Owners of personal watercraft on inland lakes want their craft out of the water between rides. A hull left afloat grows weed, chafes on the dock and is easily stolen. They need a hand-worked dock hoist that raises one craft clear of the water. The owner floats the craft on, raises it alone and leaves it there for weeks. Most docks have no electricity, and shore rules forbid anything that stands on the lake bed.

The hoist fastens to the deck's edge with 1/2 in bolts. It stands in fresh water, sun and frost all year, and parts of it go under at every launch. Hulls differ in width and in the slope of their bottoms. Water levels differ from dock to dock, so the installer must be able to suit the hoist to each.

The maker is an aluminium fabricator with a small machine shop. It has no foundry, and no furnace to harden welded pieces again. It expects to sell 500 a year.

| Need | Target or limit |
|---|---|
| Craft, with fuel and gear | up to 400 kg, 1,300 mm wide, 300 mm draught |
| Overload | no lasting deformation at 1.5 times that weight |
| Lift | at least 1,350 mm |
| Force on the hand | at most 200 N |
| Time for a full lift | at most 5 minutes |
| When the hand lets go | craft stays at any height |
| Slope of the hull's bottom | 5 to 20 degrees |
| Deck above water | 300 to 900 mm |
| Deck area that it may rest on | 350 mm back from the edge, 480 mm along it |
| Mass without craft | at most 85 kg |
| Theft | raised craft can be locked with a padlock of 8 mm shackle |
| Factory cost | at most 1,500 US dollars |

# The design

**A craft hung out over the water**

Nothing may stand on the lake bed, so the dock carries everything from one side. The craft's near side must also clear whatever the user turns. That puts the middle of a 1,300 mm craft about 780 mm in front of the support, with a moment of 3,924 N × 0.78 m = 3.06 kN·m. I rate the hoist at 4,450 N, with the craft's middle 685 mm out: 3.05 kN·m, the same within 1%.

A floating ramp would need no hoist, but it can't give 1,350 mm of lift. Parallel swinging arms could. At 45 degrees either side of level they would be 955 mm long and would swing the craft 280 mm further out at mid-lift, for 4.2 kN·m. A cradle that climbs a straight post keeps the lever constant, so I choose that.

**One post that is also the guide**

The post is an extrusion in 6061-T6, 184 × 92 mm and 2,057 mm long. Its section holds two roller tracks, a web and two rear flanges. About 3,070 mm² of section gives 17 kg. The same walls in steel would weigh 50 kg and break the mass limit. A post welded from stock sections would avoid the die, but would leave long softened seams beside the tracks. At 500 a year the die is the cheaper way.

The carriage is a second extrusion, 556 mm long, with its axles 480 mm apart. Each roller takes 4,450 × 689 / 480 / 2 = 3.2 kN, or about 3.4 kN with the cradle's weight. Axles 298 mm apart would leave more lift, but at 1.5 times 400 kg the rollers would press on their tracks with about 480 MPa, and local yield starts near 400 MPa. The cradle would also push below the lower rollers, on the carriage's foot; now it pushes between the rollers, on side walls of full depth.

Plain pads with a friction of 0.2 would drag 4 × 3.4 × 0.2 = 2.7 kN on top of a weight of about 4.8 kN, and take the force on the hand to about 213 N. Rollers of 40 mm on PTFE-lined bushes drag about 4 × 3.4 × 0.1 × 11/20 = 0.75 kN. They are aluminium, because plastic would creep to flats under a craft parked for weeks.

The contact lies 21 mm outside the carriage, so a 22.2 mm stainless axle sees 3,400 × 21 / 1,069 = 67 MPa. If a craft off centre puts a pair's whole load on one roller, that doubles to 134 MPa. A 19 mm axle would then see 210 MPa, against 205 MPa for plain 304. Polyethylene caps on the rollers' ends slide on the post's side walls, with 1.9 mm of total side play.

**Light enough for one hand, quick enough to bother**

With drag at its worst, taken as 1.0 kN, the rope lifts 5.8 kN. I buy a winch with a load brake, a 5.5:1 gear and an 82.5 mm drum, and put a handle at 128 mm radius. On a single fall, one turn lifts 49.5 mm and needs 5,800 × 49.5 / (2π × 128) = 357 N before losses. Two falls need about 223 N with 80% efficiency, which is past the limit. Three falls need about 165 N, even for the last turns, which wind onto a second layer. One turn then lifts 16.5 mm, so a full lift takes about 83 turns.

Three falls also bring the rope's pull down to 1.9 kN, which suits a 350 kg winch and 4.76 mm stainless rope. The rope runs from the drum under a sheave in the carriage, over one at the post's top, and down to an eye on the carriage.

Turning the wheel to raise the craft screws its hub against the brake's friction discs. When the hand lets go, the load keeps them tight and a pawl holds the ratchet. A wheel of 332 mm gives a grip at any angle, which a bare crank doesn't. One of 429 mm, with its handle at 176 mm, would need only about 120 N. But it would leave 53 mm between its rim and the widest hull, which could crush a hand there.

**A cradle that fits different hulls**

Two forks carry two carpeted boards. The forks are stock 76 × 127 mm tube with 3.2 mm walls. At the outer bolt holes each sees 2,225 N × 469 mm / 39,900 mm³ = 26 MPa. They slip over stubs on the crossbeam and take two bolts each, so the long pieces go on last, at the dock.

The crossbeam has the same outline with 6.35 mm walls. The forks twist it, and a closed tube takes that at 1.39 kN·m / (2 × 8,427 × 6.35) = 13 MPa; an open channel would wind up. Holes let it flood, so that the empty cradle sinks.

Folded brackets clamp the boards to the forks and slide along them. Each board pivots up to 24 degrees either way from level, finds the hull's slope at the first loading, and is then bolted tight.

**Holding to any dock**

The post's rear flanges are clamped to a welded dock plate by six 1/2 in bolts and two backing plates. With the bolts slack, the post slides to suit the water. A drilled row of heights would be surer against slipping, but would weaken the flanges and set the height in steps.

The deck area limits the base's length. Its rear bolts stand 295 mm from the edge, so that pair holds 4,450 × 777 / 295 = 11.7 kN if it works alone. A folded hood braces the upright face.

**Making 500 a year**

The cost aim settles much of this: a bought winch, stock tube, and laser-cut plate for the flat and folded pieces. Folded pieces are 5052, with inside radii of at least 1.3 thicknesses; holes close to bends are drilled afterwards. Welds can't be hardened again, so the cradle is bolted to the carriage. Sheaves, axles, rollers and bushings are turned. The boards are treated pine. Winch, rope, bushes, handle and fasteners are bought.

**Putting it together**

1. Weld the post's foot, dock plate, carriage, cradle and wheel. Press in the axles.
2. Bolt the cradle to the carriage. Add the lower sheave, rope eye, shims and rollers.
3. Feed the carriage into the post from the top, and bolt in the stop.
4. Fit the winch bracket, winch and rope, then the top sheave between its straps, the cover and the wheel.
5. Add the forks, clamps and boards, and clamp the post to the dock plate.

**Check against the brief**

- Craft: missed for strength at 400 kg, until the weld ends and the post's lips are relieved as named below; to be tested for width. For a 1,300 mm craft the installer must slide the boards out along the forks, until the craft's middle stands 780 mm from the post's front. The wheel's rim reaches 29 mm in front of the post, so the rising hull passes it with 780 − 650 − 29 = 101 mm between them. A hand needs 100 mm. The near side of a narrower craft must also stand at least 130 mm from the post's front; at 685 mm, a 1,200 mm craft would leave only 56 mm beside the rim. A trial must show that the hull settles in the middle of the boards and keeps that gap.
- Overload: missed, at the weld ends named below, which would see about 150 MPa. The guide is estimated to hold as long as both rollers of a pair share the load. At 1.5 times 400 kg each roller takes 5,886 × 784 / 480 / 2 = 4.8 kN, or about 5.0 kN with the cradle's weight. The corners of the post's lips then see about 215 MPa, and the carriage 9,900 × 114 / 18,200 = 62 MPa, both against 240 MPa. The axles see about 100 MPa, or 195 MPa if one roller takes a pair's whole load, against 205 MPa. The lip under that one roller would see about 430 MPa, and about 290 MPa even at the rated load, which is past its 240 MPa. The rollers press on the lips with about 380 MPa, or 380 × √2 = 537 MPa under that one. Either the lips and rollers must grow, or one axle must rock so that its rollers share the load; the sizes are still open. As even 380 MPa is only 5% below local yield, a trial at 1.5 times 400 kg, with the craft centred and then off centre, must show that the tracks and lips keep their shape.
- Lift: met, 1,367 mm between stops against 1,350 mm.
- Hand force: to be tested; about 165 N, and more with the craft off centre.
- Time: to be tested; about 3 minutes at 30 turns a minute.
- Holding at any height: provided by the load brake; to be tested.
- Hull slope: met, from level up to 24 degrees, for 5 to 20.
- Deck height: met. At the lowest setting the boards sink 1,240 mm below the deck, and 1,200 mm is needed for a deck at 900 mm. For one at 300 mm the post is clamped 600 mm higher, within its 1,714 mm of slide.
- Deck area: met, the base rests on 315 × 419 mm of the 350 × 480 mm allowed. The handle swings above the deck, up to 302 mm to one side of the post's middle.
- Mass: estimated at 74 kg without the changes named below, which add a few kilograms; to be weighed with them.
- Padlock: to be tested. A 12.7 mm hole in each side wall lies just under the raised lower rollers. The shackle must be long enough to reach round the post's 32 mm lip.
- Cost: not costed. The bought winch, stock tube and the two main extrusions serve it, but parts and labour must be added up against the 1,500 dollars before release.
- Sun, frost and water all year: not shown. The push of ice on the post has to be worked out, and a year outdoors must show that the zinc-plated winch, the boards and the plastics last.

Other weak spots: at the rated load the weld ends at the dock brace's toe and the uprights' tips are estimated at about 100 MPa, which is above what softened metal should carry. A thicker dock base and longer wings on the uprights must relieve them. The wings already reach the crossbeam's front edge, so they must also stand at a flatter angle to it; the sizes have to be worked out. The clamp holds the post by friction alone. Once the height is set, a bolt through each rear flange must rest on the dock face; the drilled flange has to be checked. All three need a loaded trial. There are no anodes, so this hoist is for fresh water only.

The model that follows doesn't have the thicker base, the longer wings, the post bolts or the cure for the overloaded lips yet. All four hold up its release.

design.py (build123d, millimetres) builds the pieces and their assembly, and ends with product, the parts list, where each made piece names the folder of its shop programs. Its other words: bodies: what moves as one, the first standing still; joins: how the copies of a body hold; joints: a tree, each at 0 in the pose drawn; stops: copies that meet at the end of a range; couples: gears, screws, belts and cables; cables: drawn only; order: each copy with the way it comes from, and how far; show: about six seconds of the product at work; stands: false if it is held, hung or bolted down; mounted: what a wall, door or bench holds; in_place: wound, tied or threaded where it sits; carries: the load of its use; yearly: how many are made in a year; spec: the ratings, loads, sizes and flows of such a product. Part 1 of 2:

FILE: design.py
"""Personal watercraft tower lift, 454 kg: a post on a dock plate, a brake winch with a handwheel, and a cradle with two bunks."""
from math import acos, atan2, copysign, cos, degrees, hypot, pi, radians, sin, sqrt, tan

from build123d import *

IN = 25.4
RATED = 4450  # newtons (1,000 lb)
THIN, SHEET, PLATE, HEAVY = 3.04, 4.76, 6.35, 9.53  # stock thicknesses
SHEET_R, PLATE_R, HEAVY_R = 6.35, 9.53, 14.3  # inside bend radii
SMALL, LARGE = 3 / 8 * IN, IN / 2  # 3/8-16 and 1/2-13 UNC bolts
SMALL_HOLE, LARGE_HOLE = 10.3, 13.5
EDGE = 0.5  # chamfer on turned pieces
WASHER_T, LOCK_T, SHIM_T, SPACER_T = 1.6, 2.4, 1.9, 2.4
MIN2, FOOTED = (Align.MIN, Align.MIN), (Align.CENTER, Align.MIN)
UPRIGHT = (Align.CENTER, Align.CENTER, Align.MIN)

# Post: its front is x = 0, its open side faces the cradle
POST_L, POST_W, POST_D, POST_R = 81 * IN, 184, 92, 1.2
LIP, TRACK = 32, 41.7  # front lips; room for a roller
LIP_T = 5 / 16 * IN  # the upper rollers run on the lips
TRACK_D = LIP_T + TRACK + PLATE
WEB_X, STEM_Y, FLANGE_IN, FLANGE_OUT = 57, 54, 22, 89
POST_TOP = PLATE + POST_L
LIP_Y = 76  # bolts through the tracks
COVER_BOLT_Z, STOP_Z = POST_TOP - 18, 1915
PADLOCK_Z, PADLOCK_D = 1370, IN / 2  # through both side walls, just under the lower rollers of the raised carriage
TRACK_BOLTS = [(-LIP_Y, COVER_BOLT_Z), (LIP_Y, COVER_BOLT_Z), (-LIP_Y, STOP_Z)]
BRACKET_BOLTS = [(y, POST_TOP - drop) for y in (-73, 73) for drop in (40, 100)]
FOOT_HOLE, FOOT_HOLE_AT = 11, (23, 72)  # drains
STOP_BAR, STOP_LEG, STOP_BACK, STOP_END = 1.625 * IN, 19, 8.4, 10  # bar, leg, and the metal behind and beyond its bolts
NOSE_RISE, NOSE_H = 14, 34  # the stop's nose stands over the carriage's side wall
SLEEVE_OD, SLEEVE_WALL, SLEEVE_L = 9 / 16 * IN, 2.1, STOP_BAR  # keeps the far cover bolt from crushing its track
STEP_R = 0.09 * IN  # in the corners of milled steps

# Dock plate
DOCK_Z, DOCK_L, DOCK_W, DOCK_T, DOCK_R = 1158, 315, 419, IN / 2, 16
DOCK_HOLE = 14.3  # for 1/2-13 UNC bolts through the dock
DOCK_HOLES = [(-x, side * y) for x, y in ((43, 170), (96, 170), (238, 170), (295, 130)) for side in (-1, 1)]
FACE_W, FACE_H = 10 * IN, 243
CLAMP_Y, CLAMP_Z, CLAMP_PITCH = 106.5, 130, 3.5 * IN
BRACE_L, BRACE_H, BRACE_FOOT, BRACE_HEAD = 249, 202, 116, 61
BRACE_RELIEF = 13  # the bends stop short of the welded edges, and the bead fills these corners
BRACE_ROOF = Plane((-BRACE_L, 0, 0), (BRACE_L, 0, BRACE_H), (-BRACE_H, 0, BRACE_L))
BACKING_L, BACKING_T, BACKING_IN, HEEL = 9 * IN, IN / 2, 62, 13

# Carriage and sheaves
CARRIAGE_X, CARRIAGE_TOP, CARRIAGE_W, CARRIAGE_D = 22, 1199, 4 * IN, 3 * IN
CARRIAGE_L = 556  # it ends just below the lower rollers, and lands on the foot plate
CARRIAGE_FRONT, CARRIAGE_R, CARRIAGE_INNER_R = HEAVY, 11, 3  # the front wall takes the cradle bolts' pull
HEAD_DROP, HEAD_X, POCKET = 22, -4, 12  # the head bolt; the head plate's rear face, and the sheave's room behind it
HEAD_H, REAR_H, WELD_GAP = 3 * IN, 36, 0.15  # the head plate is welded below the sheave; the rear plate ends above the axle
ROLLER_D, ROLLER_L, ROLLER_BORE = 40, 29, IN
AXLE_BORE, BUSH_L, BUSH_FLANGE, BUSH_FLANGE_T = 7 / 8 * IN, IN, 33.3, 1.2  # flanged bush 7/8 x 1 x 1 in
CAP_D, CAP_T, CAP_SPIGOT, CAP_SEAT = 37, 1.8, 3.5, ROLLER_BORE + 0.1  # the rollers' caps slide on the post's side walls
AXLE_SEAT, AXLE_D, AXLE_L = AXLE_BORE + 0.05, AXLE_BORE - 0.06, 157  # pressed in the middle, running at the ends
AXLE_DROP, AXLE_PITCH, AXLE_EDGE, AXLE_KNURL = 46, 480, 1, PLATE  # the end of the seat that goes in last is knurled
AXLES = [(-LIP_T - ROLLER_D / 2, CARRIAGE_TOP - AXLE_DROP),  # the upper rollers bear on the lips,
         (-LIP_T - TRACK + ROLLER_D / 2, CARRIAGE_TOP - AXLE_DROP - AXLE_PITCH)]  # the lower ones on the rear walls
SHEAVE_D, SHEAVE_ROOT, SHEAVE_T = 81, 66.7, 11  # the rim runs too near the carriage's walls for a slack rope to pass
GROOVE_R, GROOVE_FLARE = 2.6, 20  # the rope comes in 4 degrees askew at the top of the lift, and clears the flanks
LINER_BORE, SHEAVE_BORE, LINER_L = 3 / 4 * IN, 7 / 8 * IN, 3 / 8 * IN  # wrapped bush 3/4 x 7/8 x 3/8 in
BUSHING_D, BUSHING_L, BUSHING_BORE = LINER_BORE - 0.06, IN / 2, 12.9  # clamped by its bolt: the sheave turns on it
HEAD_BUSHING_L, HEAD_HOLE = 34, 19.5  # it passes through both plates and is clamped against the front wall
ROPE = 4.76  # 3/16 in, 7x19
EYE_BORE, EYE_R, EYE_W, EYE_PLAY, EYE_APEX = 20.6, 16.5, 8, 1.5, 50  # it rocks on its rounded bore, in line with the rope
SWAGE_D, SWAGE_L, EYE_H = 11, 28, 70
STRAP_L, STRAP_H = 197, 3 * IN
STRAP_STEP, STRAP_ANGLE = 58, 40  # the joggle behind the top sheave
TOP_SHEAVE_Z = POST_TOP - 44

# Cradle
TUBE_W, TUBE_H, TUBE_R, FORK_WALL = 3 * IN, 5 * IN, 1.6, IN / 8
BEAM_TOP, BEAM_L = 900, 883
BEAM_WALL = PLATE
VENT_D, VENT_Y, VENT_Z, CAP_LAND = 10, 300, 50, 1.5
BEAM_FRONT, BEAM_MID = CARRIAGE_X + TUBE_W, BEAM_TOP - TUBE_H / 2
UPRIGHT_H, UPRIGHT_WEB, WING_ANGLE, WING_L, WING_TOP, WING_TIP = 200, 44, 45, 94, 14, 31
HOOK, HOOK_DROP = 30, 30  # the middle ribs hook over the beam's front
CRADLE_BOLT_Y, UPPER_BOLT, LOWER_BOLT = 29, 139, 25  # above and below the beam
LOWER_W, LOWER_H, LOWER_D, LOWER_TIP = 134, 44, 70, 12
FORK_Y, FORK_L, FORK_GAP = 16 * IN, 41 * IN, 12
FORK_ROOT = BEAM_FRONT + FORK_GAP
FORK_BOLTS = (16, 105)  # from the fork's root
STUB_L, STUB_W, STUB_H, STUB_LEAD = 145, 68.3, 119.5, 6  # it slips into a stock tube, with a lead-in
STUB_WEB, STUB_FLANGE, STUB_LIP, STUB_BOSS, STUB_PORT = IN / 2, 8, 26, 22, 10.5
FOOT_W, FOOT_T, FOOT_BEVEL = 52, 10, 5  # the stub's foot leaves land for a 6 mm fillet each side, and is bevelled for its top and bottom welds

# Bunks
BUNKS = {"inner bunk": (371, 10), "outer bunk": (998, -10)}  # pivot along x, tilt
PIVOT_Z, PIVOT_HOLE, PIVOT_OVER = 1000, 16.3, 18
PIVOT_D, PIVOT_BORE, PIVOT_L = 5 / 8 * IN, 13, 11  # shorter than its stack, so that a 1/2 in bolt clamps the tilt
CHANNEL_W, CHANNEL_D, CHANNEL_END, CHANNEL_CHAMFER, CHANNEL_CORNER = 57, 32, 14, 28, 6
BUNK_BOLT_Z, BUNK_BOLT_PITCH, BUNK_STEP = BEAM_TOP + SMALL / 2, 137.5, IN  # the upper bolt lies on the fork, the lower one just clears it
ANGLE_L, ANGLE_W, ANGLE_RISE, ANGLE_DROP, ANGLE_TIP = 108, 44, 28, 17, 60
LAG_X, LAG_Y, LAG_L, PILOT_D, PILOT_DEPTH = 38, 28, 1.25 * IN, 6.5, 28
ANGLE_Y = FORK_Y + TUBE_W / 2 - SPACER_T
BOARD_L, BOARD_W, BOARD_T, BOARD_R = 1553, 5.5 * IN, 1.5 * IN, 3.2
CARPET_T, CARPET_UNDER, STAPLE_EDGE, STAPLE_COUNT = 3, 12, 8, 10
STAPLE_CROWN, STAPLE_LEG, STAPLE_T, STAPLE_W = 10.6, 12, 0.72, 1.25

# Winch, in its own frame: the base on z = 0, the drum's axis over x = 0
SEAT_Z, SEAT_SLOPE, SEAT_SET = 2108, 20, 9  # the bracket's corner, its slope, the drum behind that corner
BRACKET_W, BRACKET_TIP_W, BRACKET_FOOT, BRACKET_T, BRACKET_R = 2 * FLANGE_OUT, 120, POST_TOP - 116, IN / 2, IN
WINCH_T, WINCH_W, WINCH_H, WINCH_FRONT, WINCH_BACK, WINCH_TAIL = 3, 113, 100, 18, -101, -131
WINCH_BOLTS = [(-54, 0), (-115, -33), (-115, 33)]  # three-bolt winch foot, 3/8 in
DRUM_Z, DRUM_D, DRUM_FLANGE, DRUM_W, DRUM_AXLE, GEAR_W = 68, 3.25 * IN, 116, 95, IN / 2, 8  # one layer and 2.4 turns take the lift, and end over the sheave
MODULE, GEAR_TEETH, PINION_TEETH, SHIFT, PINION_RISE = 2, 61, 11, 0.4, 14
CENTRES = MODULE * (GEAR_TEETH + PINION_TEETH) / 2
PINION = (-CENTRES * cos(radians(PINION_RISE)), DRUM_Z + CENTRES * sin(radians(PINION_RISE)))
SHAFT_D, SHAFT_PITCH, STUD_L = 5 / 8 * IN, IN / 11, 15  # 5/8-11 UNC brake thread
BRAKE_D, BRAKE_L, RATCHET_D, RATCHET_T, RATCHET_TEETH = 38, 15, 48, 5, 12
COIL_TURNS = 12  # on the drum at this height; five stay at the bottom
COVER_T, COVER_R, COVER_W, COVER_FOOT_W, COVER_LAP = 1.9, SHEET_R, 154, 172, 29
COVER_BROW, COVER_RIDGE = (24, 2221), (-157, 2265)
COVER_BACK, COVER_CREASE = WINCH_TAIL - 8, 55

# Handwheel: the disc's face is z = 0
WHEEL_Y, RIM_R, RIM_D, RIM_WALL, DISH = -124, 155, 7 / 8 * IN, 3, 78  # the rim leaves a hand's room beside the widest hull
DISC_D, DISC_HOLE = 126, 22
SPOKE_W, SPOKE_T, SPOKE_R, SPOKE_ROOT, SPOKE_KNEES = IN, 5 / 16 * IN, 19, 38, (77, 104)
SPOKE_END = sqrt((RIM_R - RIM_D / 2) ** 2 - (SPOKE_W / 2) ** 2)
SPOKE_LINE = [(SPOKE_ROOT, -SHEET - SPOKE_T / 2), (SPOKE_KNEES[0], -SHEET - SPOKE_T / 2), (SPOKE_KNEES[1], DISH), (SPOKE_END, DISH)]
HANDLE_AT, HANDLE_HOLE, HANDLE_D, HANDLE_NECK, HANDLE_L, HANDLE_STUD = 128, 10.5, 28, 22, 96, 22  # M10 stud
HUB_D, HUB_FLANGE, HUB_FLANGE_T, HUB_FILLET = 32, 66, 9 - SHEET, 1.2
HUB_L = -WHEEL_Y - SHEET - WINCH_W / 2 - BRAKE_L
RIVET_D, RIVET_HOLE, RIVET_AT, RIVET_HEAD, RIVET_HEAD_H = 6, 6.3, 24, 10.5, 3.6
SPRING_D, SPRING_WIRE, SPRING_L, SPRING_FREE = 20, 1.6, 12.5, 20
SHAFT_END = SPRING_L - SHEET - WHEEL_Y  # the shoulder that the wheel nut is drawn against

# Travel from the drawn height, and the length of the carriage's tongue
HIGHEST = STOP_Z + NOSE_RISE - CARRIAGE_TOP
LOWEST = PLATE + CARRIAGE_L - CARRIAGE_TOP
STROKE = HIGHEST - LOWEST
RATIO, FALLS = PINION_TEETH / GEAR_TEETH, 3
LIFT_RATE = radians((DRUM_D + ROPE) / 2) / FALLS

WINCH = Location((-POST_D, 0, SEAT_Z), (0, SEAT_SLOPE, 0)) * Pos(-SEAT_SET, 0, 0)


def on_winch(x, y, z):
    return (WINCH * Pos(x, y, z)).position


def bend(sheet, start, end, angle, t, radius):
    """Adds a bend on the edge start-end of a sheet that lies t thick on its plane, and gives the plane of the flange: x along the edge, y away from it."""
    a, b, up = sheet.from_local_coords(start), sheet.from_local_coords(end), sheet.z_dir
    axis = Axis(a + up * (t + radius if angle > 0 else -radius), (b - a) * angle)
    add(Solid.revolve(Face(Wire.make_polygon([a, b, b + up * t, a + up * t])), abs(angle), axis))
    return Plane(axis.position + (a - axis.position).rotate(axis, abs(angle)), b - a, up.rotate(axis, abs(angle)))


def strip(line, t, radius):
    """The section of a strip that is bent along a centre line."""
    with BuildSketch() as section:
        for side in (Side.LEFT, Side.RIGHT):
            with BuildLine():
                FilletPolyline(line, radius=radius + t / 2)
                offset(amount=t / 2, side=side)
            make_face()
    return section.sketch


def channel(width, height, depth, t, radius, cut=0, corner=0):
    """A folded channel that stands on z = 0, its back on y = 0 and its flanges toward -y; cut slopes the flanges' upper ends, corner rounds their tips."""
    flat, leg = width / 2 - t - radius, depth - t - radius
    with BuildPart() as part:
        with BuildSketch(Plane.XZ):
            Rectangle(flat, height, align=MIN2)
        extrude(amount=t)
        with BuildSketch(bend(Plane.XZ, (flat, height), (flat, 0), 90, t, radius)) as flange:
            Polygon((0, 0), (height, 0), (height, leg), (cut, leg), align=None)
            if corner:
                fillet(flange.vertices().group_by(Axis.Y)[-1], corner)
        extrude(amount=t)
        mirror(about=Plane.YZ)
    return part.part


def ring(outside, bore, length, edge=0):
    with BuildPart() as part:
        Cylinder(outside / 2, length, align=UPRIGHT)
        if edge:
            chamfer(part.edges().filter_by(GeomType.CIRCLE), edge)
        Hole(bore / 2)
    return part.part


def make_post():
    side, lip, rear = POST_W / 2, POST_W / 2 - LIP, SHEET - POST_D
    half = [(-WEB_X, STEM_Y), (-LIP_T - TRACK, STEM_Y), (-LIP_T - TRACK, side - PLATE), (-LIP_T, side - PLATE), (-LIP_T, lip), (0, lip),
            (0, side), (-TRACK_D, side), (-TRACK_D, STEM_Y + PLATE), (rear, STEM_Y + PLATE), (rear, FLANGE_OUT), (-POST_D, FLANGE_OUT),
            (-POST_D, FLANGE_IN), (rear, FLANGE_IN), (rear, STEM_Y), (-WEB_X - SHEET, STEM_Y)]
    with BuildPart() as post:
        with BuildSketch(Plane.XY.offset(PLATE)) as section:
            Polygon(*half, *[(x, -y) for x, y in reversed(half)], align=None)
            fillet(section.vertices(), POST_R)
        extrude(amount=POST_L)
        with BuildSketch(Plane.YZ):
            with Locations(TRACK_BOLTS):
                Circle(SMALL_HOLE / 2)
        extrude(amount=-TRACK_D, mode=Mode.SUBTRACT)
        with BuildSketch(Plane.YZ.offset(-POST_D)):
            with Locations(BRACKET_BOLTS):
                Circle(SMALL_HOLE / 2)
        extrude(amount=SHEET, mode=Mode.SUBTRACT)
        with BuildSketch(Plane.XZ.offset(side)):
            with Locations((-TRACK_D / 2, PADLOCK_Z)):
                Circle(PADLOCK_D / 2)
        extrude(amount=-POST_W, mode=Mode.SUBTRACT)
    return post.part


def make_foot_plate():
    with BuildPart() as foot:
        with BuildSketch():
            Rectangle(POST_D, POST_W)
            with Locations(FOOT_HOLE_AT, -Vector(FOOT_HOLE_AT)):
                Circle(FOOT_HOLE / 2, mode=Mode.SUBTRACT)
        extrude(amount=PLATE)
    return foot.part


def make_stop():
    """It fills the near track between the stop bolt, at its origin, and the cover bolt."""
    pitch = COVER_BOLT_Z - STOP_Z
    with BuildPart() as stop:
        with BuildSketch(Plane.YZ) as profile:
            with Locations((-STOP_BACK, -STOP_END)):
                Rectangle(STOP_LEG, pitch + 2 * STOP_END, align=MIN2)
            with Locations((-STOP_BACK, NOSE_RISE)):
                Rectangle(STOP_BAR, NOSE_H, align=MIN2)
            fillet(profile.vertices().group_by(Axis.X)[1].sort_by(Axis.Y)[1:3], STEP_R)
            with Locations((0, 0), (0, pitch)):
                Circle(SMALL_HOLE / 2, mode=Mode.SUBTRACT)
        extrude(amount=-STOP_BAR)
    return stop.part


def make_sleeve():
    return ring(SLEEVE_OD, SLEEVE_OD - 2 * SLEEVE_WALL, SLEEVE_L)


def make_dock_base():
    with BuildPart() as base:
        with BuildSketch():
            RectangleRounded(DOCK_L, DOCK_W, DOCK_R, align=(Align.MAX, Align.CENTER))
            with Locations(*DOCK_HOLES, (-DOCK_L / 2, 0)):  # the middle hole vents and drains the hood
                Circle(DOCK_HOLE / 2, mode=Mode.SUBTRACT)
        extrude(amount=-DOCK_T)
    return base.part


def make_dock_face():
    with BuildPart() as face:
        with BuildSketch(Plane.YZ) as outline:
            Rectangle(FACE_W, FACE_H, align=FOOTED)
            fillet(outline.vertices().group_by(Axis.Y)[-1], PLATE)
            with Locations((0, CLAMP_Z)), GridLocations(2 * CLAMP_Y, CLAMP_PITCH, 2, 3):
                Circle(LARGE_HOLE / 2, mode=Mode.SUBTRACT)
        extrude(amount=-DOCK_T)
    return face.part


def make_dock_brace():
    """A sloping hood with two plumb cheeks, welded all round."""
    slope, taper = hypot(BRACE_L, BRACE_H), BRACE_FOOT - BRACE_HEAD
    low, high = [(u, BRACE_FOOT - taper * u / slope) for u in (BRACE_RELIEF, slope - BRACE_RELIEF)]
    ahead = Vector(BRACE_L, -taper, 0).normalized()
    with BuildPart() as brace:
        with BuildSketch(BRACE_ROOF):
            Polygon((0, 0), (slope, 0), (slope, BRACE_HEAD), (0, BRACE_FOOT), align=None)
        extrude(amount=PLATE)
        cheek = bend(BRACE_ROOF, low, high, -BRACE_ROOF.z_dir.get_angle(Vector(taper, BRACE_L, 0)), PLATE, PLATE_R)
        toe, top = cheek.origin, cheek.from_local_coords((hypot(high[0] - low[0], high[1] - low[1]), 0))
        front = top - ahead * ((top + cheek.z_dir * PLATE).X / ahead.X)
        corners = [cheek.to_local_coords(p) for p in (toe, top, front, Vector(front.X, front.Y, 0), Vector(toe.X, toe.Y, 0))]
        with BuildSketch(cheek):
            Polygon(*[(p.X, p.Y) for p in corners], align=None)
        extrude(amount=PLATE)
        mirror(about=Plane.XZ)
    return brace.part


def make_backing_plate():
    """Its toe presses the post's flange onto the dock face; its heel stands beside the flange."""
    toe, back = BACKING_IN - CLAMP_Y, FACE_W / 2 - CLAMP_Y
    with BuildPart() as plate:
        with BuildSketch() as section:
            Polygon((0, toe), (BACKING_T, toe), (BACKING_T, back), (-SHEET, back), (-SHEET, back - HEEL), (0, back - HEEL), align=None)
            fillet(section.vertices(), POST_R)
        extrude(amount=BACKING_L / 2, both=True)
        with Locations(Plane.YZ), GridLocations(0, CLAMP_PITCH, 1, 3):
            Hole(LARGE_HOLE / 2)
    return plate.part


def make_winch_bracket():
    setback = (BRACKET_T + BRACKET_R) * tan(radians(90 - SEAT_SLOPE) / 2)
    leg, reach = Plane.YZ.offset(-BRACKET_T), SEAT_SET - WINCH_TAIL - setback
    with BuildPart() as bracket:
        with BuildSketch(leg):
            with Locations((0, BRACKET_FOOT - SEAT_Z)):
                Rectangle(BRACKET_W, SEAT_Z - BRACKET_FOOT - setback, align=FOOTED)
            with Locations([(y, z - SEAT_Z) for y, z in BRACKET_BOLTS]):
                Circle(SMALL_HOLE / 2, mode=Mode.SUBTRACT)
        extrude(amount=BRACKET_T)
        seat = bend(leg, (-BRACKET_W / 2, -setback), (BRACKET_W / 2, -setback), SEAT_SLOPE - 90, BRACKET_T, BRACKET_R)
        with BuildSketch(seat.shift_origin(seat.from_local_coords((BRACKET_W / 2, 0)))):
            Polygon((-BRACKET_W / 2, 0), (BRACKET_W / 2, 0), (BRACKET_TIP_W / 2, reach), (-BRACKET_TIP_W / 2, reach), align=None)
            with Locations([(y, SEAT_SET - x - setback) for x, y in WINCH_BOLTS]):
                Circle(SMALL_HOLE / 2, mode=Mode.SUBTRACT)
        extrude(amount=BRACKET_T)
    return bracket.part

def make_cover():
    front, under, knee = SHEET + PLATE + COVER_T / 2, -BRACKET_T - COVER_T / 2, POST_TOP + 6
    back = [on_winch(x, 0, z) for x, z in ((COVER_BACK, COVER_CREASE), (COVER_BACK, under), (WINCH_BACK, under))]
    line = [(front, POST_TOP - COVER_LAP), (front, knee), COVER_BROW, COVER_RIDGE, *[(p.X, p.Z) for p in back]]
    with BuildPart() as cover:
        with BuildSketch(Plane.XZ):
            add(strip(line, COVER_T, COVER_R))
        extrude(amount=COVER_FOOT_W / 2, both=True)
        with BuildSketch(Plane.YZ):  # the front wall widens down to its bolts
            Polygon((COVER_FOOT_W / 2, knee + 1), (COVER_FOOT_W / 2, COVER_RIDGE[1]), (COVER_W / 2, COVER_RIDGE[1]), (COVER_W / 2, COVER_BROW[1] - 2 * COVER_R), align=None)
            with Locations((LIP_Y, COVER_BOLT_Z)):
                Circle(SMALL_HOLE / 2)
            mirror(about=Plane.YZ)
        extrude(amount=2 * COVER_BROW[0], mode=Mode.SUBTRACT)
        with Locations([(0, side * COVER_W, COVER_RIDGE[1]) for side in (-1, 1)]):
            Box(POST_L, COVER_W, POST_L, align=(Align.MAX, Align.CENTER, Align.CENTER), mode=Mode.SUBTRACT)
        with BuildSketch(Plane(WINCH).offset(-BRACKET_T)):  # slots that slip under the rear winch bolts' washers
            with Locations([(x + SMALL_HOLE, y) for x, y in WINCH_BOLTS[1:]]):
                SlotCenterToCenter(2 * SMALL_HOLE, SMALL_HOLE)
        extrude(amount=-COVER_T, mode=Mode.SUBTRACT)
    return cover.part


def strap_holes():
    with BuildSketch() as holes:
        with Locations((-LIP_Y, COVER_BOLT_Z - POST_TOP), (LIP_Y, COVER_BOLT_Z - POST_TOP)):
            Circle(SMALL_HOLE / 2)
        with Locations((0, TOP_SHEAVE_Z - POST_TOP)):
            Circle(LARGE_HOLE / 2)
    return holes.sketch

def make_flat_strap():
    with BuildPart() as strap:
        with BuildSketch(Plane.YZ):
            RectangleRounded(STRAP_L, STRAP_H, PLATE / 2, align=(Align.CENTER, Align.MAX))
            add(strap_holes(), mode=Mode.SUBTRACT)
        extrude(amount=PLATE)
    return strap.part


def make_formed_strap():
    half = [(SHEET / 2 - BUSHING_L, STRAP_STEP - BUSHING_L / tan(radians(STRAP_ANGLE))), (SHEET / 2, STRAP_STEP), (SHEET / 2, STRAP_L / 2)]
    with BuildPart() as strap:
        with BuildSketch():
            add(strip([(x, -y) for x, y in reversed(half)] + half, SHEET, SHEET_R))
        extrude(amount=-STRAP_H)
        with BuildSketch(Plane.YZ):
            add(strap_holes())
        extrude(amount=BUSHING_L, both=True, mode=Mode.SUBTRACT)
    return strap.part


def make_sheave():
    flare, middle = radians(GROOVE_FLARE), SHEAVE_ROOT / 2 + GROOVE_R
    foot = (middle - GROOVE_R * sin(flare), GROOVE_R * cos(flare))
    mouth = (SHEAVE_D / 2, foot[1] + (SHEAVE_D / 2 - foot[0]) * tan(flare))
    with BuildPart() as sheave:
        Cylinder(SHEAVE_D / 2, SHEAVE_T)
        chamfer(sheave.edges().filter_by(GeomType.CIRCLE), EDGE)
        with BuildSketch(Plane.XZ):
            with Locations((middle, 0)):
                Circle(GROOVE_R)
            Polygon((foot[0], -foot[1]), (mouth[0], -mouth[1]), mouth, foot, align=None)
        revolve(axis=Axis.Z, mode=Mode.SUBTRACT)
        Hole(SHEAVE_BORE / 2)
    return sheave.part


def make_sheave_bushing():
    return ring(BUSHING_D, BUSHING_BORE, BUSHING_L, EDGE)


def make_head_bushing():
    return ring(BUSHING_D, BUSHING_BORE, HEAD_BUSHING_L, EDGE)


def make_carriage():
    """Its origin is the middle of the front face's top edge."""
    with BuildPart() as carriage:
        with BuildSketch() as section:
            Rectangle(CARRIAGE_D, CARRIAGE_W, align=(Align.MAX, Align.CENTER))
            fillet(section.vertices().group_by(Axis.X)[-1], CARRIAGE_R)
            with Locations((-CARRIAGE_FRONT, 0)):
                RectangleRounded(2 * CARRIAGE_D, CARRIAGE_W - 2 * PLATE, CARRIAGE_INNER_R, align=(Align.MAX, Align.CENTER), mode=Mode.SUBTRACT)
            fillet(section.vertices().group_by(Axis.X)[0], POST_R)
        extrude(amount=-CARRIAGE_L)
        with Locations(Plane.YZ), Locations((0, -HEAD_DROP), *[(y, z - CARRIAGE_TOP) for y, z in CRADLE_BOLTS]):
            Hole(LARGE_HOLE / 2)
        with Locations(Plane.XZ), Locations([(x - CARRIAGE_X, z - CARRIAGE_TOP) for x, z in AXLES]):
            Hole(AXLE_BORE / 2)
    return carriage.part


def make_head_plate(height=HEAD_H):
    with BuildPart() as plate:
        with BuildSketch(Plane.YZ):
            with Locations((0, HEAD_DROP)):
                Rectangle(CARRIAGE_W - 2 * PLATE - 2 * WELD_GAP, height, align=(Align.CENTER, Align.MAX))
            Circle(HEAD_HOLE / 2, mode=Mode.SUBTRACT)
        extrude(amount=SHEET)
    return plate.part


def make_rear_plate():
    return make_head_plate(REAR_H)


def make_axle():
    with BuildPart() as axle:
        Cylinder(AXLE_D / 2, AXLE_L)
        chamfer(axle.edges().filter_by(GeomType.CIRCLE), AXLE_EDGE)
        Cylinder(AXLE_SEAT / 2, CARRIAGE_W)
    return axle.part


def make_roller():
    return ring(ROLLER_D, ROLLER_BORE, ROLLER_L, EDGE)


def make_roller_cap():
    with BuildPart() as cap:
        Cylinder(CAP_D / 2, CAP_T, align=UPRIGHT)
        with BuildSketch():
            Circle(CAP_SEAT / 2)
        extrude(amount=-CAP_SPIGOT)
        rims = cap.edges().filter_by(GeomType.CIRCLE).sort_by(Axis.Z)
        chamfer([rims[0], rims[-1]], EDGE)
    return cap.part


def tube(wall):
    with BuildSketch() as section:
        RectangleRounded(TUBE_W, TUBE_H, TUBE_R)
        Rectangle(TUBE_W - 2 * wall, TUBE_H - 2 * wall, mode=Mode.SUBTRACT)
    return section.sketch


def make_crossbeam():
    with BuildPart() as beam:
        with BuildSketch(Plane.XZ):
            add(tube(BEAM_WALL))
        extrude(amount=BEAM_L / 2, both=True)
        with BuildSketch(), GridLocations(0, 2 * VENT_Y, 1, 2):  # drains
            Circle(VENT_D / 2)
        extrude(amount=-TUBE_H, mode=Mode.SUBTRACT)
        with BuildSketch(Plane.YZ), Locations((0, VENT_Z)), GridLocations(2 * VENT_Y, 0, 2, 1):  # vents let the beam flood, so that the empty cradle sinks
            Circle(VENT_D / 2)
        extrude(amount=-TUBE_W, mode=Mode.SUBTRACT)
    return beam.part


def make_end_cap():
    with BuildPart() as cap:
        with BuildSketch(Plane.XZ):
            RectangleRounded(TUBE_W - 2 * CAP_LAND, TUBE_H - 2 * CAP_LAND, TUBE_R)
        extrude(amount=THIN)
    return cap.part


def make_far_upright():
    """A web on the carriage, a middle rib that hooks over the beam, and a wing that stands on it."""
    root = PLATE + PLATE_R
    notch = TUBE_W - root
    with BuildPart() as upright:
        with BuildSketch(Plane.YZ):
            with Locations((root, 0)):
                Rectangle(UPRIGHT_WEB - root, UPRIGHT_H, align=MIN2)
            with Locations((CRADLE_BOLT_Y, UPPER_BOLT)):
                Circle(LARGE_HOLE / 2, mode=Mode.SUBTRACT)
        extrude(amount=PLATE)
        with BuildSketch(bend(Plane.YZ, (root, 0), (root, UPRIGHT_H), 90, PLATE, PLATE_R)):
            Polygon((0, 0), (UPRIGHT_H, 0), (UPRIGHT_H, PLATE), (WING_TIP, notch + HOOK), (-HOOK_DROP, notch + HOOK), (-HOOK_DROP, notch), (0, notch), align=None)
        extrude(amount=PLATE)
        with BuildSketch(bend(Plane.YZ, (UPRIGHT_WEB, UPRIGHT_H), (UPRIGHT_WEB, 0), WING_ANGLE, PLATE, PLATE_R)):
            Polygon((0, 0), (UPRIGHT_H, 0), (UPRIGHT_H, WING_L), (UPRIGHT_H - WING_TIP, WING_L), (0, WING_TOP), align=None)
        extrude(amount=PLATE)
    return upright.part


def make_near_upright():
    return mirror(make_far_upright(), Plane.XZ)


def make_lower_bracket():
    with BuildPart() as bracket:
        add(channel(LOWER_W, LOWER_H, LOWER_D, HEAVY, HEAVY_R, LOWER_H - LOWER_TIP))
        with Locations(Plane.XZ), Locations((-CRADLE_BOLT_Y, LOWER_BOLT), (CRADLE_BOLT_Y, LOWER_BOLT)):
            Hole(LARGE_HOLE / 2)
    return bracket.part


def make_stub():
    """A slice of an I-section with a narrow foot, lipped flanges and two bolt ports."""
    side, lip, foot, web, tip = STUB_W / 2, STUB_W / 2 - PLATE, FOOT_W / 2, STUB_WEB / 2, STUB_L - STUB_FLANGE
    knee = FOOT_T + side - foot
    half = [(0, foot), (FOOT_T, foot), (knee, side), (FOOT_T + STUB_LIP, side), (FOOT_T + STUB_LIP, lip), (knee + PLATE, lip), (FOOT_T, foot - 2 * PLATE), (FOOT_T, web),
            (tip, web), (tip, lip), (STUB_L - STUB_LIP, lip), (STUB_L - STUB_LIP, side), (STUB_L - STUB_LEAD, side), (STUB_L, side - STUB_LEAD / 2)]
    with BuildPart() as stub:
        with BuildSketch() as section:
            Polygon(*[(x, -y) for x, y in half], *reversed(half), align=None)
            with Locations([(FORK_GAP + x, 0) for x in FORK_BOLTS]):
                Circle(STUB_BOSS / 2)
            fillet(section.vertices(), POST_R)
            with Locations([(FORK_GAP + x, 0) for x in FORK_BOLTS]):
                Circle(STUB_PORT / 2, mode=Mode.SUBTRACT)
        extrude(amount=STUB_H / 2, both=True)
        with BuildSketch(Plane.XZ), Locations((0, -STUB_H / 2), (0, STUB_H / 2)):
            RegularPolygon(FOOT_BEVEL, 4)
        extrude(amount=side, both=True, mode=Mode.SUBTRACT)
    return stub.part


def make_fork():
    with BuildPart() as fork:
        with BuildSketch(Plane.YZ):
            add(tube(FORK_WALL))
        extrude(amount=FORK_L)
        with Locations([(x, 0) for x in FORK_BOLTS]):
            Hole(SMALL_HOLE / 2)
    return fork.part


def make_bunk_bracket():
    pivot = CHANNEL_END + BUNK_BOLT_PITCH + PIVOT_Z - BUNK_BOLT_Z
    with BuildPart() as bracket:
        add(channel(CHANNEL_W, pivot + PIVOT_OVER, CHANNEL_D, SHEET, SHEET_R, CHANNEL_CHAMFER, CHANNEL_CORNER))
        with Locations(Plane.XZ):
            with Locations([(0, CHANNEL_END + bolt + step) for bolt in (0, BUNK_BOLT_PITCH) for step in (0, BUNK_STEP)]):
                Hole(SMALL_HOLE / 2)
            with Locations((0, pivot)):
                Hole(PIVOT_HOLE / 2)
    return bracket.part


def make_backplate():
    with BuildPart() as plate:
        add(channel(CHANNEL_W, BUNK_BOLT_PITCH + 2 * CHANNEL_END, CHANNEL_D, SHEET, SHEET_R, corner=CHANNEL_CORNER))
        with Locations(Plane.XZ), Locations((0, CHANNEL_END), (0, CHANNEL_END + BUNK_BOLT_PITCH)):
            Hole(SMALL_HOLE / 2)
    return plate.part


def make_bunk_angle():
    root, leg = SHEET + SHEET_R, Plane.XZ.offset(-SHEET)
    top, half = ANGLE_RISE - root, ANGLE_L / 2
    with BuildPart() as angle:
        with BuildSketch(leg):
            Polygon((-ANGLE_TIP / 2, -ANGLE_DROP), (ANGLE_TIP / 2, -ANGLE_DROP), (half, top - SHEET), (half, top), (-half, top), (-half, top - SHEET), align=None)
            Circle(PIVOT_HOLE / 2, mode=Mode.SUBTRACT)
        extrude(amount=SHEET)
        with BuildSketch(bend(leg, (-half, top), (half, top), -90, SHEET, SHEET_R)):
            Rectangle(ANGLE_L, ANGLE_W - root, align=MIN2)
            with Locations((half - LAG_X, LAG_Y - root), (half + LAG_X, LAG_Y - root)):
                Circle(SMALL_HOLE / 2, mode=Mode.SUBTRACT)
        extrude(amount=SHEET)
    return angle.part


def make_pivot_bushing():
    return ring(PIVOT_D, PIVOT_BORE, PIVOT_L, EDGE)


def make_board():
    with BuildPart() as board:
        with BuildSketch(Plane.XZ):
            RectangleRounded(BOARD_W, BOARD_T, BOARD_R, align=FOOTED)
        extrude(amount=BOARD_L / 2, both=True)
        with Locations(LAGS):
            Cylinder(PILOT_D / 2, PILOT_DEPTH, align=UPRIGHT, mode=Mode.SUBTRACT)
    return board.part


def make_carpet():
    """Needle-felt marine carpet, wrapped round all four edges of the board."""
    top, x, y, drop = Plane.XY.offset(BOARD_T), BOARD_W / 2 - BOARD_R, BOARD_L / 2, BOARD_T - 2 * BOARD_R
    tuck = x - CARPET_UNDER - BOARD_R
    with BuildPart() as carpet:
        with BuildSketch(top):
            Rectangle(x, y, align=MIN2)
        extrude(amount=CARPET_T)
        side = bend(top, (x, y), (x, 0), -90, CARPET_T, BOARD_R)
        with BuildSketch(side):
            Rectangle(y, drop, align=MIN2)
        extrude(amount=CARPET_T)
        with BuildSketch(bend(side, (0, drop), (y, drop), -90, CARPET_T, BOARD_R)):
            Rectangle(y, CARPET_UNDER, align=MIN2)
        extrude(amount=CARPET_T)
        end = bend(top, (0, y), (x, y), -90, CARPET_T, BOARD_R)
        with BuildSketch(end):
            Rectangle(x + BOARD_R + CARPET_T, drop, align=MIN2)
        extrude(amount=CARPET_T)
        with BuildSketch(bend(end, (0, drop), (tuck, drop), -90, CARPET_T, BOARD_R)):
            Rectangle(tuck, 3 * CARPET_UNDER, align=MIN2)
        extrude(amount=CARPET_T)
        mirror(about=Plane.YZ)
        mirror(about=Plane.XZ)
    return carpet.part


def make_rim():
    with BuildPart() as rim:
        with BuildSketch(Plane.XZ):
            with Locations((RIM_R, 0)):
                Circle(RIM_D / 2)
                Circle(RIM_D / 2 - RIM_WALL, mode=Mode.SUBTRACT)
        revolve(axis=Axis.Z)
    return rim.part


def make_spoke():
    with BuildPart() as spoke:
        with BuildSketch(Plane.XZ):
            add(strip(SPOKE_LINE, SPOKE_T, SPOKE_R - SPOKE_T / 2))
        extrude(amount=SPOKE_W / 2, both=True)
    return spoke.part


def make_handle_spoke():
    with BuildPart() as spoke:
        add(make_spoke())
        with Locations((HANDLE_AT, 0, DISH)):
            Hole(HANDLE_HOLE / 2)
    return spoke.part


def make_disc():
    with BuildPart() as disc:
        with BuildSketch():
            Circle(DISC_D / 2)
            Circle(DISC_HOLE / 2, mode=Mode.SUBTRACT)
            with PolarLocations(RIVET_AT, 3):
                Circle(RIVET_HOLE / 2, mode=Mode.SUBTRACT)
        extrude(amount=-SHEET)
    return disc.part


def make_hub():
    """The nut of the load brake: winding up screws it against the friction discs, and that carries the torque."""
    with BuildPart() as hub:
        for d, length in ((HUB_FLANGE, HUB_FLANGE_T), (HUB_D, HUB_L)):
            with BuildSketch():
                Circle(d / 2)
            extrude(amount=-length)
        fillet(hub.edges().filter_by(GeomType.CIRCLE).group_by(Axis.Z)[1].sort_by(SortBy.RADIUS)[0], HUB_FILLET)
        chamfer(hub.edges().sort_by(Axis.Z)[0], EDGE)
        Hole(SHAFT_D / 2)
        with PolarLocations(RIVET_AT, 3):
            Hole(RIVET_HOLE / 2)
    return hub.part


def make_spring():
    return ring(SPRING_D, SPRING_D - 2 * SPRING_WIRE, SPRING_L)


# Bought parts
def spur(teeth, shift):
    """An involute gear with a tooth on +x."""
    pitch, pressure = MODULE * teeth / 2, radians(20)
    base, root, tip = pitch * cos(pressure), pitch - MODULE * (1.25 - shift), pitch + MODULE * (1 + shift)
    flank = []
    for r in (root, max(root, base) + 0.01, pitch, (pitch + tip) / 2, tip):
        roll = acos(min(base / r, 1))
        half = (pi / 2 - 0.06 + 2 * shift * tan(pressure)) / teeth + tan(pressure) - pressure - tan(roll) + roll
        flank.append((r * cos(half), r * sin(half)))
    with BuildSketch() as gear:
        Circle(root + 0.02)
        with PolarLocations(0, teeth):
            Polygon(*[(x, -y) for x, y in flank[root > base:]], *reversed(flank[root > base:]), align=None)
    return gear.sketch


def make_winch_frame():
    side = WINCH_W / 2
    with BuildPart() as frame:
        with BuildSketch(Plane.XZ) as cheek:
            with Locations((WINCH_BACK, 0)):
                Rectangle(WINCH_FRONT - WINCH_BACK, WINCH_H, align=MIN2)
            fillet(cheek.vertices().group_by(Axis.Y)[-1], 8)
            with Locations(PINION):
                Circle(SHAFT_D / 2 + 0.1, mode=Mode.SUBTRACT)
        extrude(amount=side, both=True)
        with Locations((0, 0, WINCH_T)):
            Box(-2 * WINCH_TAIL, WINCH_W - 2 * WINCH_T, WINCH_H, align=UPRIGHT, mode=Mode.SUBTRACT)
        with Locations((WINCH_TAIL, 0)):
            Box(WINCH_BACK - WINCH_TAIL, WINCH_W, WINCH_T, align=(Align.MIN, Align.CENTER, Align.MIN))
        with BuildSketch():
            with Locations(WINCH_BOLTS):
                Circle(SMALL_HOLE / 2)
        extrude(amount=WINCH_T, mode=Mode.SUBTRACT)
        with Locations(Location((0, 0, DRUM_Z), (90, 0, 0))):  # the drum's axle bolt
            Cylinder(DRUM_AXLE / 2, WINCH_W)
            with Locations((0, 0, side), Location((0, 0, -side), (180, 0, 0))):
                add(hexagon(1.5 * DRUM_AXLE, 7))
        pawl = Vector(PINION) + (20, -RATCHET_D / 2 - 6.3)  # the pawl and its post; it rides on a tooth's tip
        with BuildSketch(Plane.XZ.offset(side)):
            with Locations(pawl):
                Circle(4)
        extrude(amount=BRAKE_L - 2)
        with BuildSketch(Plane.XZ.offset(side + (BRAKE_L - RATCHET_T) / 2)):
            with Locations(pawl):
                Circle(6)
                Polygon((0, 6), (-22, 6), (-20, 2), (0, -6), align=None)
        extrude(amount=RATCHET_T)
    return frame.part


def make_winch_drum():
    gear, clamp = Plane.XZ.offset(DRUM_W / 2), Vector(DRUM_D / 2 + 7, 0).rotate(Axis.Z, -15)
    with BuildPart() as drum:
        with BuildSketch(gear):
            add(spur(GEAR_TEETH, -SHIFT), rotation=180 + 180 / GEAR_TEETH - PINION_RISE)
        extrude(amount=-GEAR_W)
        with Locations(Plane.XZ):
            Cylinder(DRUM_D / 2, DRUM_W)
            Cylinder(DRUM_AXLE, WINCH_W - 2 * WINCH_T - 0.6)
            with Locations((0, 0, -DRUM_W / 2)):
                Cylinder(DRUM_FLANGE / 2, WINCH_T)
            Hole(DRUM_AXLE / 2 + 0.1)
        with Locations(gear), Locations(clamp):  # rope clamp and its locknut
            add(hexagon(11, 5))
            with Locations((0, 0, -GEAR_W - ROPE / 2)):
                Box(14, 16, ROPE, rotation=(0, 0, -15))
    return drum.part

def make_winch_shaft():
    """Pinion, ratchet between two friction discs, brake thread and stud; z points out to the wheel."""
    side = WINCH_W / 2
    with BuildPart() as shaft:
        with Locations((0, 0, -side - WINCH_T)):
            Cylinder(SHAFT_D / 2, side + WINCH_T + SHAFT_END, align=UPRIGHT)
            Cylinder(SHAFT_D / 2 + 3, WINCH_T - 0.3, align=UPRIGHT)
        with BuildSketch(Plane.XY.offset(DRUM_W / 2 - GEAR_W - 1)):
            add(spur(PINION_TEETH, SHIFT), rotation=-PINION_RISE)
        extrude(amount=GEAR_W + 4)
        with Locations((0, 0, side + 0.3)):
            Cylinder(BRAKE_D / 2, BRAKE_L - 0.3, align=UPRIGHT)
        with BuildSketch(Plane.XY.offset(side + (BRAKE_L - RATCHET_T) / 2)):
            with PolarLocations(0, RATCHET_TEETH):
                Polygon((0, 0), (RATCHET_D / 2, 0), (BRAKE_D / 2, -BRAKE_D / 2 * tan(2 * pi / RATCHET_TEETH)), align=None)
        extrude(amount=RATCHET_T)
        with Locations((0, 0, SHAFT_END)):
            Cylinder(SMALL / 2, STUD_L, align=UPRIGHT)
    return shaft.part


def make_rope_coil():
    with BuildPart() as coil:
        with BuildSketch(Plane.XZ):
            with Locations([((DRUM_D + ROPE) / 2, COIL_PITCH * k) for k in range(COIL_TURNS)]):
                Circle(ROPE / 2)
        revolve(axis=Axis.Z)
    return coil.part


def make_rope_eye():
    """The rope's end round a thimble, and its swaged sleeve."""
    across, up = EYE_R * sqrt(1 - (EYE_R / EYE_APEX) ** 2), EYE_R ** 2 / EYE_APEX
    with BuildPart() as eye:
        with BuildSketch(Plane.YZ):
            Circle(EYE_R)
            Polygon((across, up), (0, EYE_APEX), (-across, up), align=None)
            Circle(EYE_BORE / 2, mode=Mode.SUBTRACT)
        extrude(amount=EYE_W / 2, both=True)
        fillet(eye.edges().filter_by(GeomType.CIRCLE).group_by(SortBy.RADIUS)[0], 3)
        with Locations((0, 0, EYE_H - SWAGE_L)):
            Cylinder(SWAGE_D / 2, SWAGE_L, align=UPRIGHT)
    return eye.part


def make_roller_bush():
    with BuildPart() as bush:
        Cylinder(ROLLER_BORE / 2, BUSH_L, align=UPRIGHT)
        Cylinder(BUSH_FLANGE / 2, BUSH_FLANGE_T, align=UPRIGHT)
        Hole(AXLE_BORE / 2)
    return bush.part

def make_handle_spindle():
    with BuildPart() as spindle:
        add(hexagon(14, 4))
        with Locations((0, 0, -HANDLE_STUD)):
            Cylinder(5, HANDLE_STUD + HANDLE_L - 12, align=UPRIGHT)
        with Locations((0, 0, HANDLE_L - 12)):
            Cylinder(7, 4, align=UPRIGHT)
    return spindle.part


def make_handle_grip():
    with BuildPart() as grip:
        with BuildSketch(Plane.XZ) as profile:
            Polygon((5.1, 4.3), (HANDLE_NECK / 2, 4.3), (HANDLE_D / 2, 0.4 * HANDLE_L), (HANDLE_D / 2, HANDLE_L), (0, HANDLE_L),
                    (0, HANDLE_L - 7), (7.5, HANDLE_L - 7), (7.5, HANDLE_L - 12.3), (5.1, HANDLE_L - 12.3), align=None)
            fillet(profile.vertices().group_by(Axis.Y)[-1].sort_by(Axis.X)[-1], 2)
        revolve(axis=Axis.Z)
    return grip.part


def hexagon(flats, height):
    with BuildPart() as head:
        with BuildSketch():
            RegularPolygon(flats / 2, 6, major_radius=False)
        extrude(amount=height)
        with BuildSketch(Plane.XZ):
            Polygon((flats / 2, height), (flats, height - flats / 2 * tan(radians(30))), (flats, height), align=None)
        revolve(axis=Axis.Z, mode=Mode.SUBTRACT)
    return head.part


def make_bolt(d, length):
    with BuildPart() as bolt:
        with BuildSketch():
            Circle(d / 2)
        extrude(amount=-length)
        chamfer(bolt.edges().sort_by(Axis.Z)[0], 0.6)
        add(hexagon(1.5 * d, 0.625 * d))
    return bolt.part


def make_nut(d, flats, height, insert):
    with BuildPart() as nut:
        add(hexagon(flats, height))
        Cylinder(flats / 2 - 0.5, height + insert, align=UPRIGHT)
        Hole(d / 2)
    return nut.part


def make_rivet():
    grip = SHEET + HUB_FLANGE_T
    with BuildPart() as rivet:
        with BuildSketch(Plane.XZ):
            with BuildLine():
                TangentArc((0, RIVET_HEAD_H), (RIVET_HEAD / 2, 0), tangent=(1, 0))
                Polyline((RIVET_HEAD / 2, 0), (RIVET_D / 2, 0), (RIVET_D / 2, -grip), (RIVET_HEAD / 2, -grip))
                TangentArc((0, -grip - RIVET_HEAD_H), (RIVET_HEAD / 2, -grip), tangent=(1, 0))
                Line((0, RIVET_HEAD_H), (0, -grip - RIVET_HEAD_H))
            make_face()
        revolve(axis=Axis.Z)
    return rivet.part


def make_staple():
    with BuildPart() as staple:
        with BuildSketch(Plane.XZ):
            with Locations((0, STAPLE_T)):
                Rectangle(STAPLE_CROWN, STAPLE_LEG, align=(Align.CENTER, Align.MAX))
            Rectangle(STAPLE_CROWN - 2 * STAPLE_T, STAPLE_LEG, align=(Align.CENTER, Align.MAX), mode=Mode.SUBTRACT)
        extrude(amount=STAPLE_W / 2, both=True)
    return staple.part


# Places
X, Y, Z = Vector(1, 0, 0), Vector(0, 1, 0), Vector(0, 0, 1)
SIDES = (-1, 1)  # near, far
CRADLE_BOLTS = [(side * CRADLE_BOLT_Y, z) for z in (BEAM_TOP + UPPER_BOLT, BEAM_TOP - TUBE_H - LOWER_BOLT) for side in SIDES]
LAGS = [(x, side * (ANGLE_Y - LAG_Y)) for side in SIDES for x in (-LAG_X, LAG_X)]
HEAD_Z = CARRIAGE_TOP - HEAD_DROP
SHEAVES = [Vector(HEAD_X - POCKET / 2, 0, HEAD_Z), Vector(SHEET - BUSHING_L / 2, 0, TOP_SHEAVE_Z)]
EYE = Vector(HEAD_X + SHEET + EYE_PLAY + EYE_W / 2, 0, HEAD_Z)
COIL_PITCH, COIL_START = ROPE - 0.06, GEAR_W + 1.5 * ROPE - DRUM_W / 2
DRUM, SHAFT = on_winch(0, 0, DRUM_Z), on_winch(PINION[0], 0, PINION[1])
WHEEL = Location(SHAFT + Y * WHEEL_Y, (90, 0, 0))
HANDLE = WHEEL * Pos(-HANDLE_AT, 0, DISH + SPOKE_T / 2)
PIVOTS = [Location((x, 0, PIVOT_Z), (0, tilt, 0)) for x, tilt in BUNKS.values()]
BOARDS = [pivot * Pos(0, 0, ANGLE_RISE) for pivot in PIVOTS]
TURNED = [Rot(0, 0, 0), Rot(0, 0, 180)]  # near, far
CLAMPS = [Pos(x, 0, 0) * turn * Pos(0, -FORK_Y, 0) for x, _ in BUNKS.values() for turn in TURNED]
CLAMP_FOOT = BUNK_BOLT_Z - BUNK_BOLT_PITCH - CHANNEL_END
STAPLES = [Location((side * (BOARD_W / 2 - STAPLE_EDGE), (k - (STAPLE_COUNT - 1) / 2) * BOARD_L / STAPLE_COUNT, -CARPET_T), (180, 0, 90)) for side in SIDES for k in range(STAPLE_COUNT)]
STAPLES += [Location((0, side * (BOARD_L / 2 - 2 * CARPET_UNDER), -CARPET_T), (180, 0, 90)) for side in SIDES]

# Stainless hardware. Bolts: d, length; nuts: d, flats, height, nylon insert; washers: outside, bore, thickness
BOLTS = {"Dock bolt": (LARGE, 2 * IN), "Cradle bolt": (LARGE, 1.5 * IN), "Head bolt": (LARGE, 2.5 * IN), "Sheave bolt": (LARGE, 1.5 * IN),
         "Short bolt": (SMALL, 1.25 * IN), "Stop bolt": (SMALL, 2.75 * IN), "Cover bolt": (SMALL, 3.5 * IN), "Clamp bolt": (SMALL, 4 * IN), "Fork bolt": (SMALL, 5.75 * IN)}
NUTS = {"Large locknut": (LARGE, 19.05, 11.1, 4), "Thin locknut": (LARGE, 19.05, 5.8, 2.5), "Small nut": (SMALL, 14.3, 8.3, 0), "Small locknut": (SMALL, 14.3, 8.3, 3.2)}
WASHERS = {"Large washer": (25.4, 13.5, WASHER_T), "Small washer": (20.6, 10.3, WASHER_T), "Lock washer": (17.3, 9.8, LOCK_T), "Pivot washer": (33.3, 16.7, SPACER_T)}
SPRUNG, LOCKED = ["Small washer", "Lock washer", "Small nut"], ["Small washer", "Small locknut"]
LARGE_LOCKED, THIN_LOCKED = ["Large washer", "Large locknut"], ["Large washer", "Thin locknut"]
WINCH_UP, WINCH_REAR = Plane(WINCH).z_dir, -Plane(WINCH).x_dir
BOLTED = {  # joint: seats of the heads, the way they face, grip, what stands on that side, what stands on the other
    "uprights": ([(CARRIAGE_X + PLATE, y, z) for y, z in CRADLE_BOLTS[:2]], X, PLATE + CARRIAGE_FRONT, ["Large washer", "Cradle bolt"], LARGE_LOCKED),
    "lower bracket": ([(CARRIAGE_X - CARRIAGE_FRONT, y, z) for y, z in CRADLE_BOLTS[2:]], -X, CARRIAGE_FRONT + HEAVY, ["Cradle bolt"], LARGE_LOCKED),
    "head": ([(CARRIAGE_X, 0, HEAD_Z)], X, CARRIAGE_FRONT + HEAD_BUSHING_L, ["Head bolt"], THIN_LOCKED),
    "forks": ([(FORK_ROOT + x, side * FORK_Y, BEAM_TOP) for side in SIDES for x in FORK_BOLTS], Z, TUBE_H, ["Fork bolt"], SPRUNG),
    **{f"clamps {side}": ([(x, side * (FORK_Y + TUBE_W / 2 + SHEET), BUNK_BOLT_Z - drop) for x, _ in BUNKS.values() for drop in (0, BUNK_BOLT_PITCH)],
                          Y * side, TUBE_W + 2 * SHEET, ["Clamp bolt"], SPRUNG) for side in SIDES},
    **{f"pivots {side}": ([(x, side * (ANGLE_Y - SHEET), PIVOT_Z) for x, _ in BUNKS.values()], Y * -side, 2 * SHEET + SPACER_T, ["Large washer", "Cradle bolt"], LARGE_LOCKED) for side in SIDES},
    "stop": ([(0, -LIP_Y, STOP_Z)], X, TRACK_D, ["Stop bolt"], SPRUNG),
    "bracket": ([(-POST_D - BRACKET_T, y, z) for y, z in BRACKET_BOLTS], -X, BRACKET_T + SHEET, ["Lock washer", "Short bolt"], ["Small washer", "Small nut"]),
    "winch front": ([on_winch(x, y, WINCH_T) for x, y in WINCH_BOLTS[:1]], WINCH_UP, WINCH_T + BRACKET_T, ["Lock washer", "Short bolt"], ["Small washer", "Small nut"]),
    "winch rear": ([on_winch(x, y, WINCH_T) for x, y in WINCH_BOLTS[1:]], WINCH_UP, WINCH_T + BRACKET_T + COVER_T, ["Lock washer", "Short bolt"], ["Small washer", "Small nut"]),
    "sheave": ([(SHEET + PLATE, 0, TOP_SHEAVE_Z)], X, PLATE + BUSHING_L + SHEET, ["Large washer", "Sheave bolt"], THIN_LOCKED),
    "cover": ([(SHEET + PLATE + COVER_T, side * LIP_Y, COVER_BOLT_Z) for side in SIDES], X, COVER_T + PLATE + SHEET + TRACK_D, ["Small washer", "Cover bolt"], LOCKED),
    "dock": ([(-POST_D - DOCK_T, side * CLAMP_Y, DOCK_Z + CLAMP_Z + k * CLAMP_PITCH) for side in SIDES for k in (-1, 0, 1)], -X, DOCK_T + SHEET + BACKING_T, ["Dock bolt"], LARGE_LOCKED),
    "wheel": ([SHAFT - Y * SHAFT_END], -Y, 0, LOCKED, []),
    **{f"spacers {side}": ([(x, side * ANGLE_Y, PIVOT_Z) for x, _ in BUNKS.values()], Y * side, 0, ["Pivot washer"], []) for side in SIDES},
    **{bunk: ([(board * Pos(x, y, -SHEET)).position for x, y in LAGS], -Plane(board).z_dir, 0, ["Small washer", "Lag screw"], []) for bunk, board in zip(BUNKS, BOARDS)},
}
HARDWARE = []  # joint, piece, place
for joint, (seats, way, grip, near, far) in BOLTED.items():
    for seat in seats:
        head = Location(Plane(seat, z_dir=way))
        for place, stack in ((head, near), (head * Location((0, 0, -grip), (180, 0, 0)), far)):
            for piece in stack:
                HARDWARE.append((joint, piece, place))
                place = place * Pos(0, 0, WASHERS[piece][2] if piece in WASHERS else 0)


def hardware(piece):
    shape = ring(*WASHERS[piece]) if piece in WASHERS else make_nut(*NUTS[piece]) if piece in NUTS else make_bolt(*BOLTS.get(piece, (SMALL, LAG_L)))
    return [place * shape for _, name, place in HARDWARE if name == piece]


if __name__ == "__main__":
    backing, sheave, axle, roller, roller_bush, roller_cap = make_backing_plate(), make_sheave(), make_axle(), make_roller(), make_roller_bush(), make_roller_cap()
    cap, stub, fork, bracket, backplate, angle = make_end_cap(), make_stub(), make_fork(), make_bunk_bracket(), make_backplate(), make_bunk_angle()
    pivot_bushing, board, carpet, staple, spoke, rivet = make_pivot_bushing(), make_board(), make_carpet(), make_staple(), make_spoke(), make_rivet()
    shim, liner = ring(1.375 * IN, AXLE_BORE + 0.4, SHIM_T), ring(SHEAVE_BORE, LINER_BORE, LINER_L)
    hubs = [Pos(x, 0, z) * turn * Location((0, -CARRIAGE_W / 2, 0), (90, 0, 0)) for x, z in AXLES for turn in TURNED]
    assembly = Compound(children=[
        Pos(0, 0, 0) * make_post(),  # Post-1
        Pos(-POST_D / 2, 0, 0) * make_foot_plate(),  # Foot plate-1
        Pos(-LIP_T, -LIP_Y, STOP_Z) * make_stop(),  # Stop-1
        Location((-LIP_T, LIP_Y, COVER_BOLT_Z), (0, -90, 0)) * make_sleeve(),  # Sleeve-1
        Pos(-POST_D, 0, DOCK_Z) * make_dock_base(),  # Dock base-1
        Pos(-POST_D, 0, DOCK_Z) * make_dock_face(),  # Dock face-1
        Pos(-POST_D - DOCK_T, 0, DOCK_Z) * make_dock_brace(),  # Dock brace-1
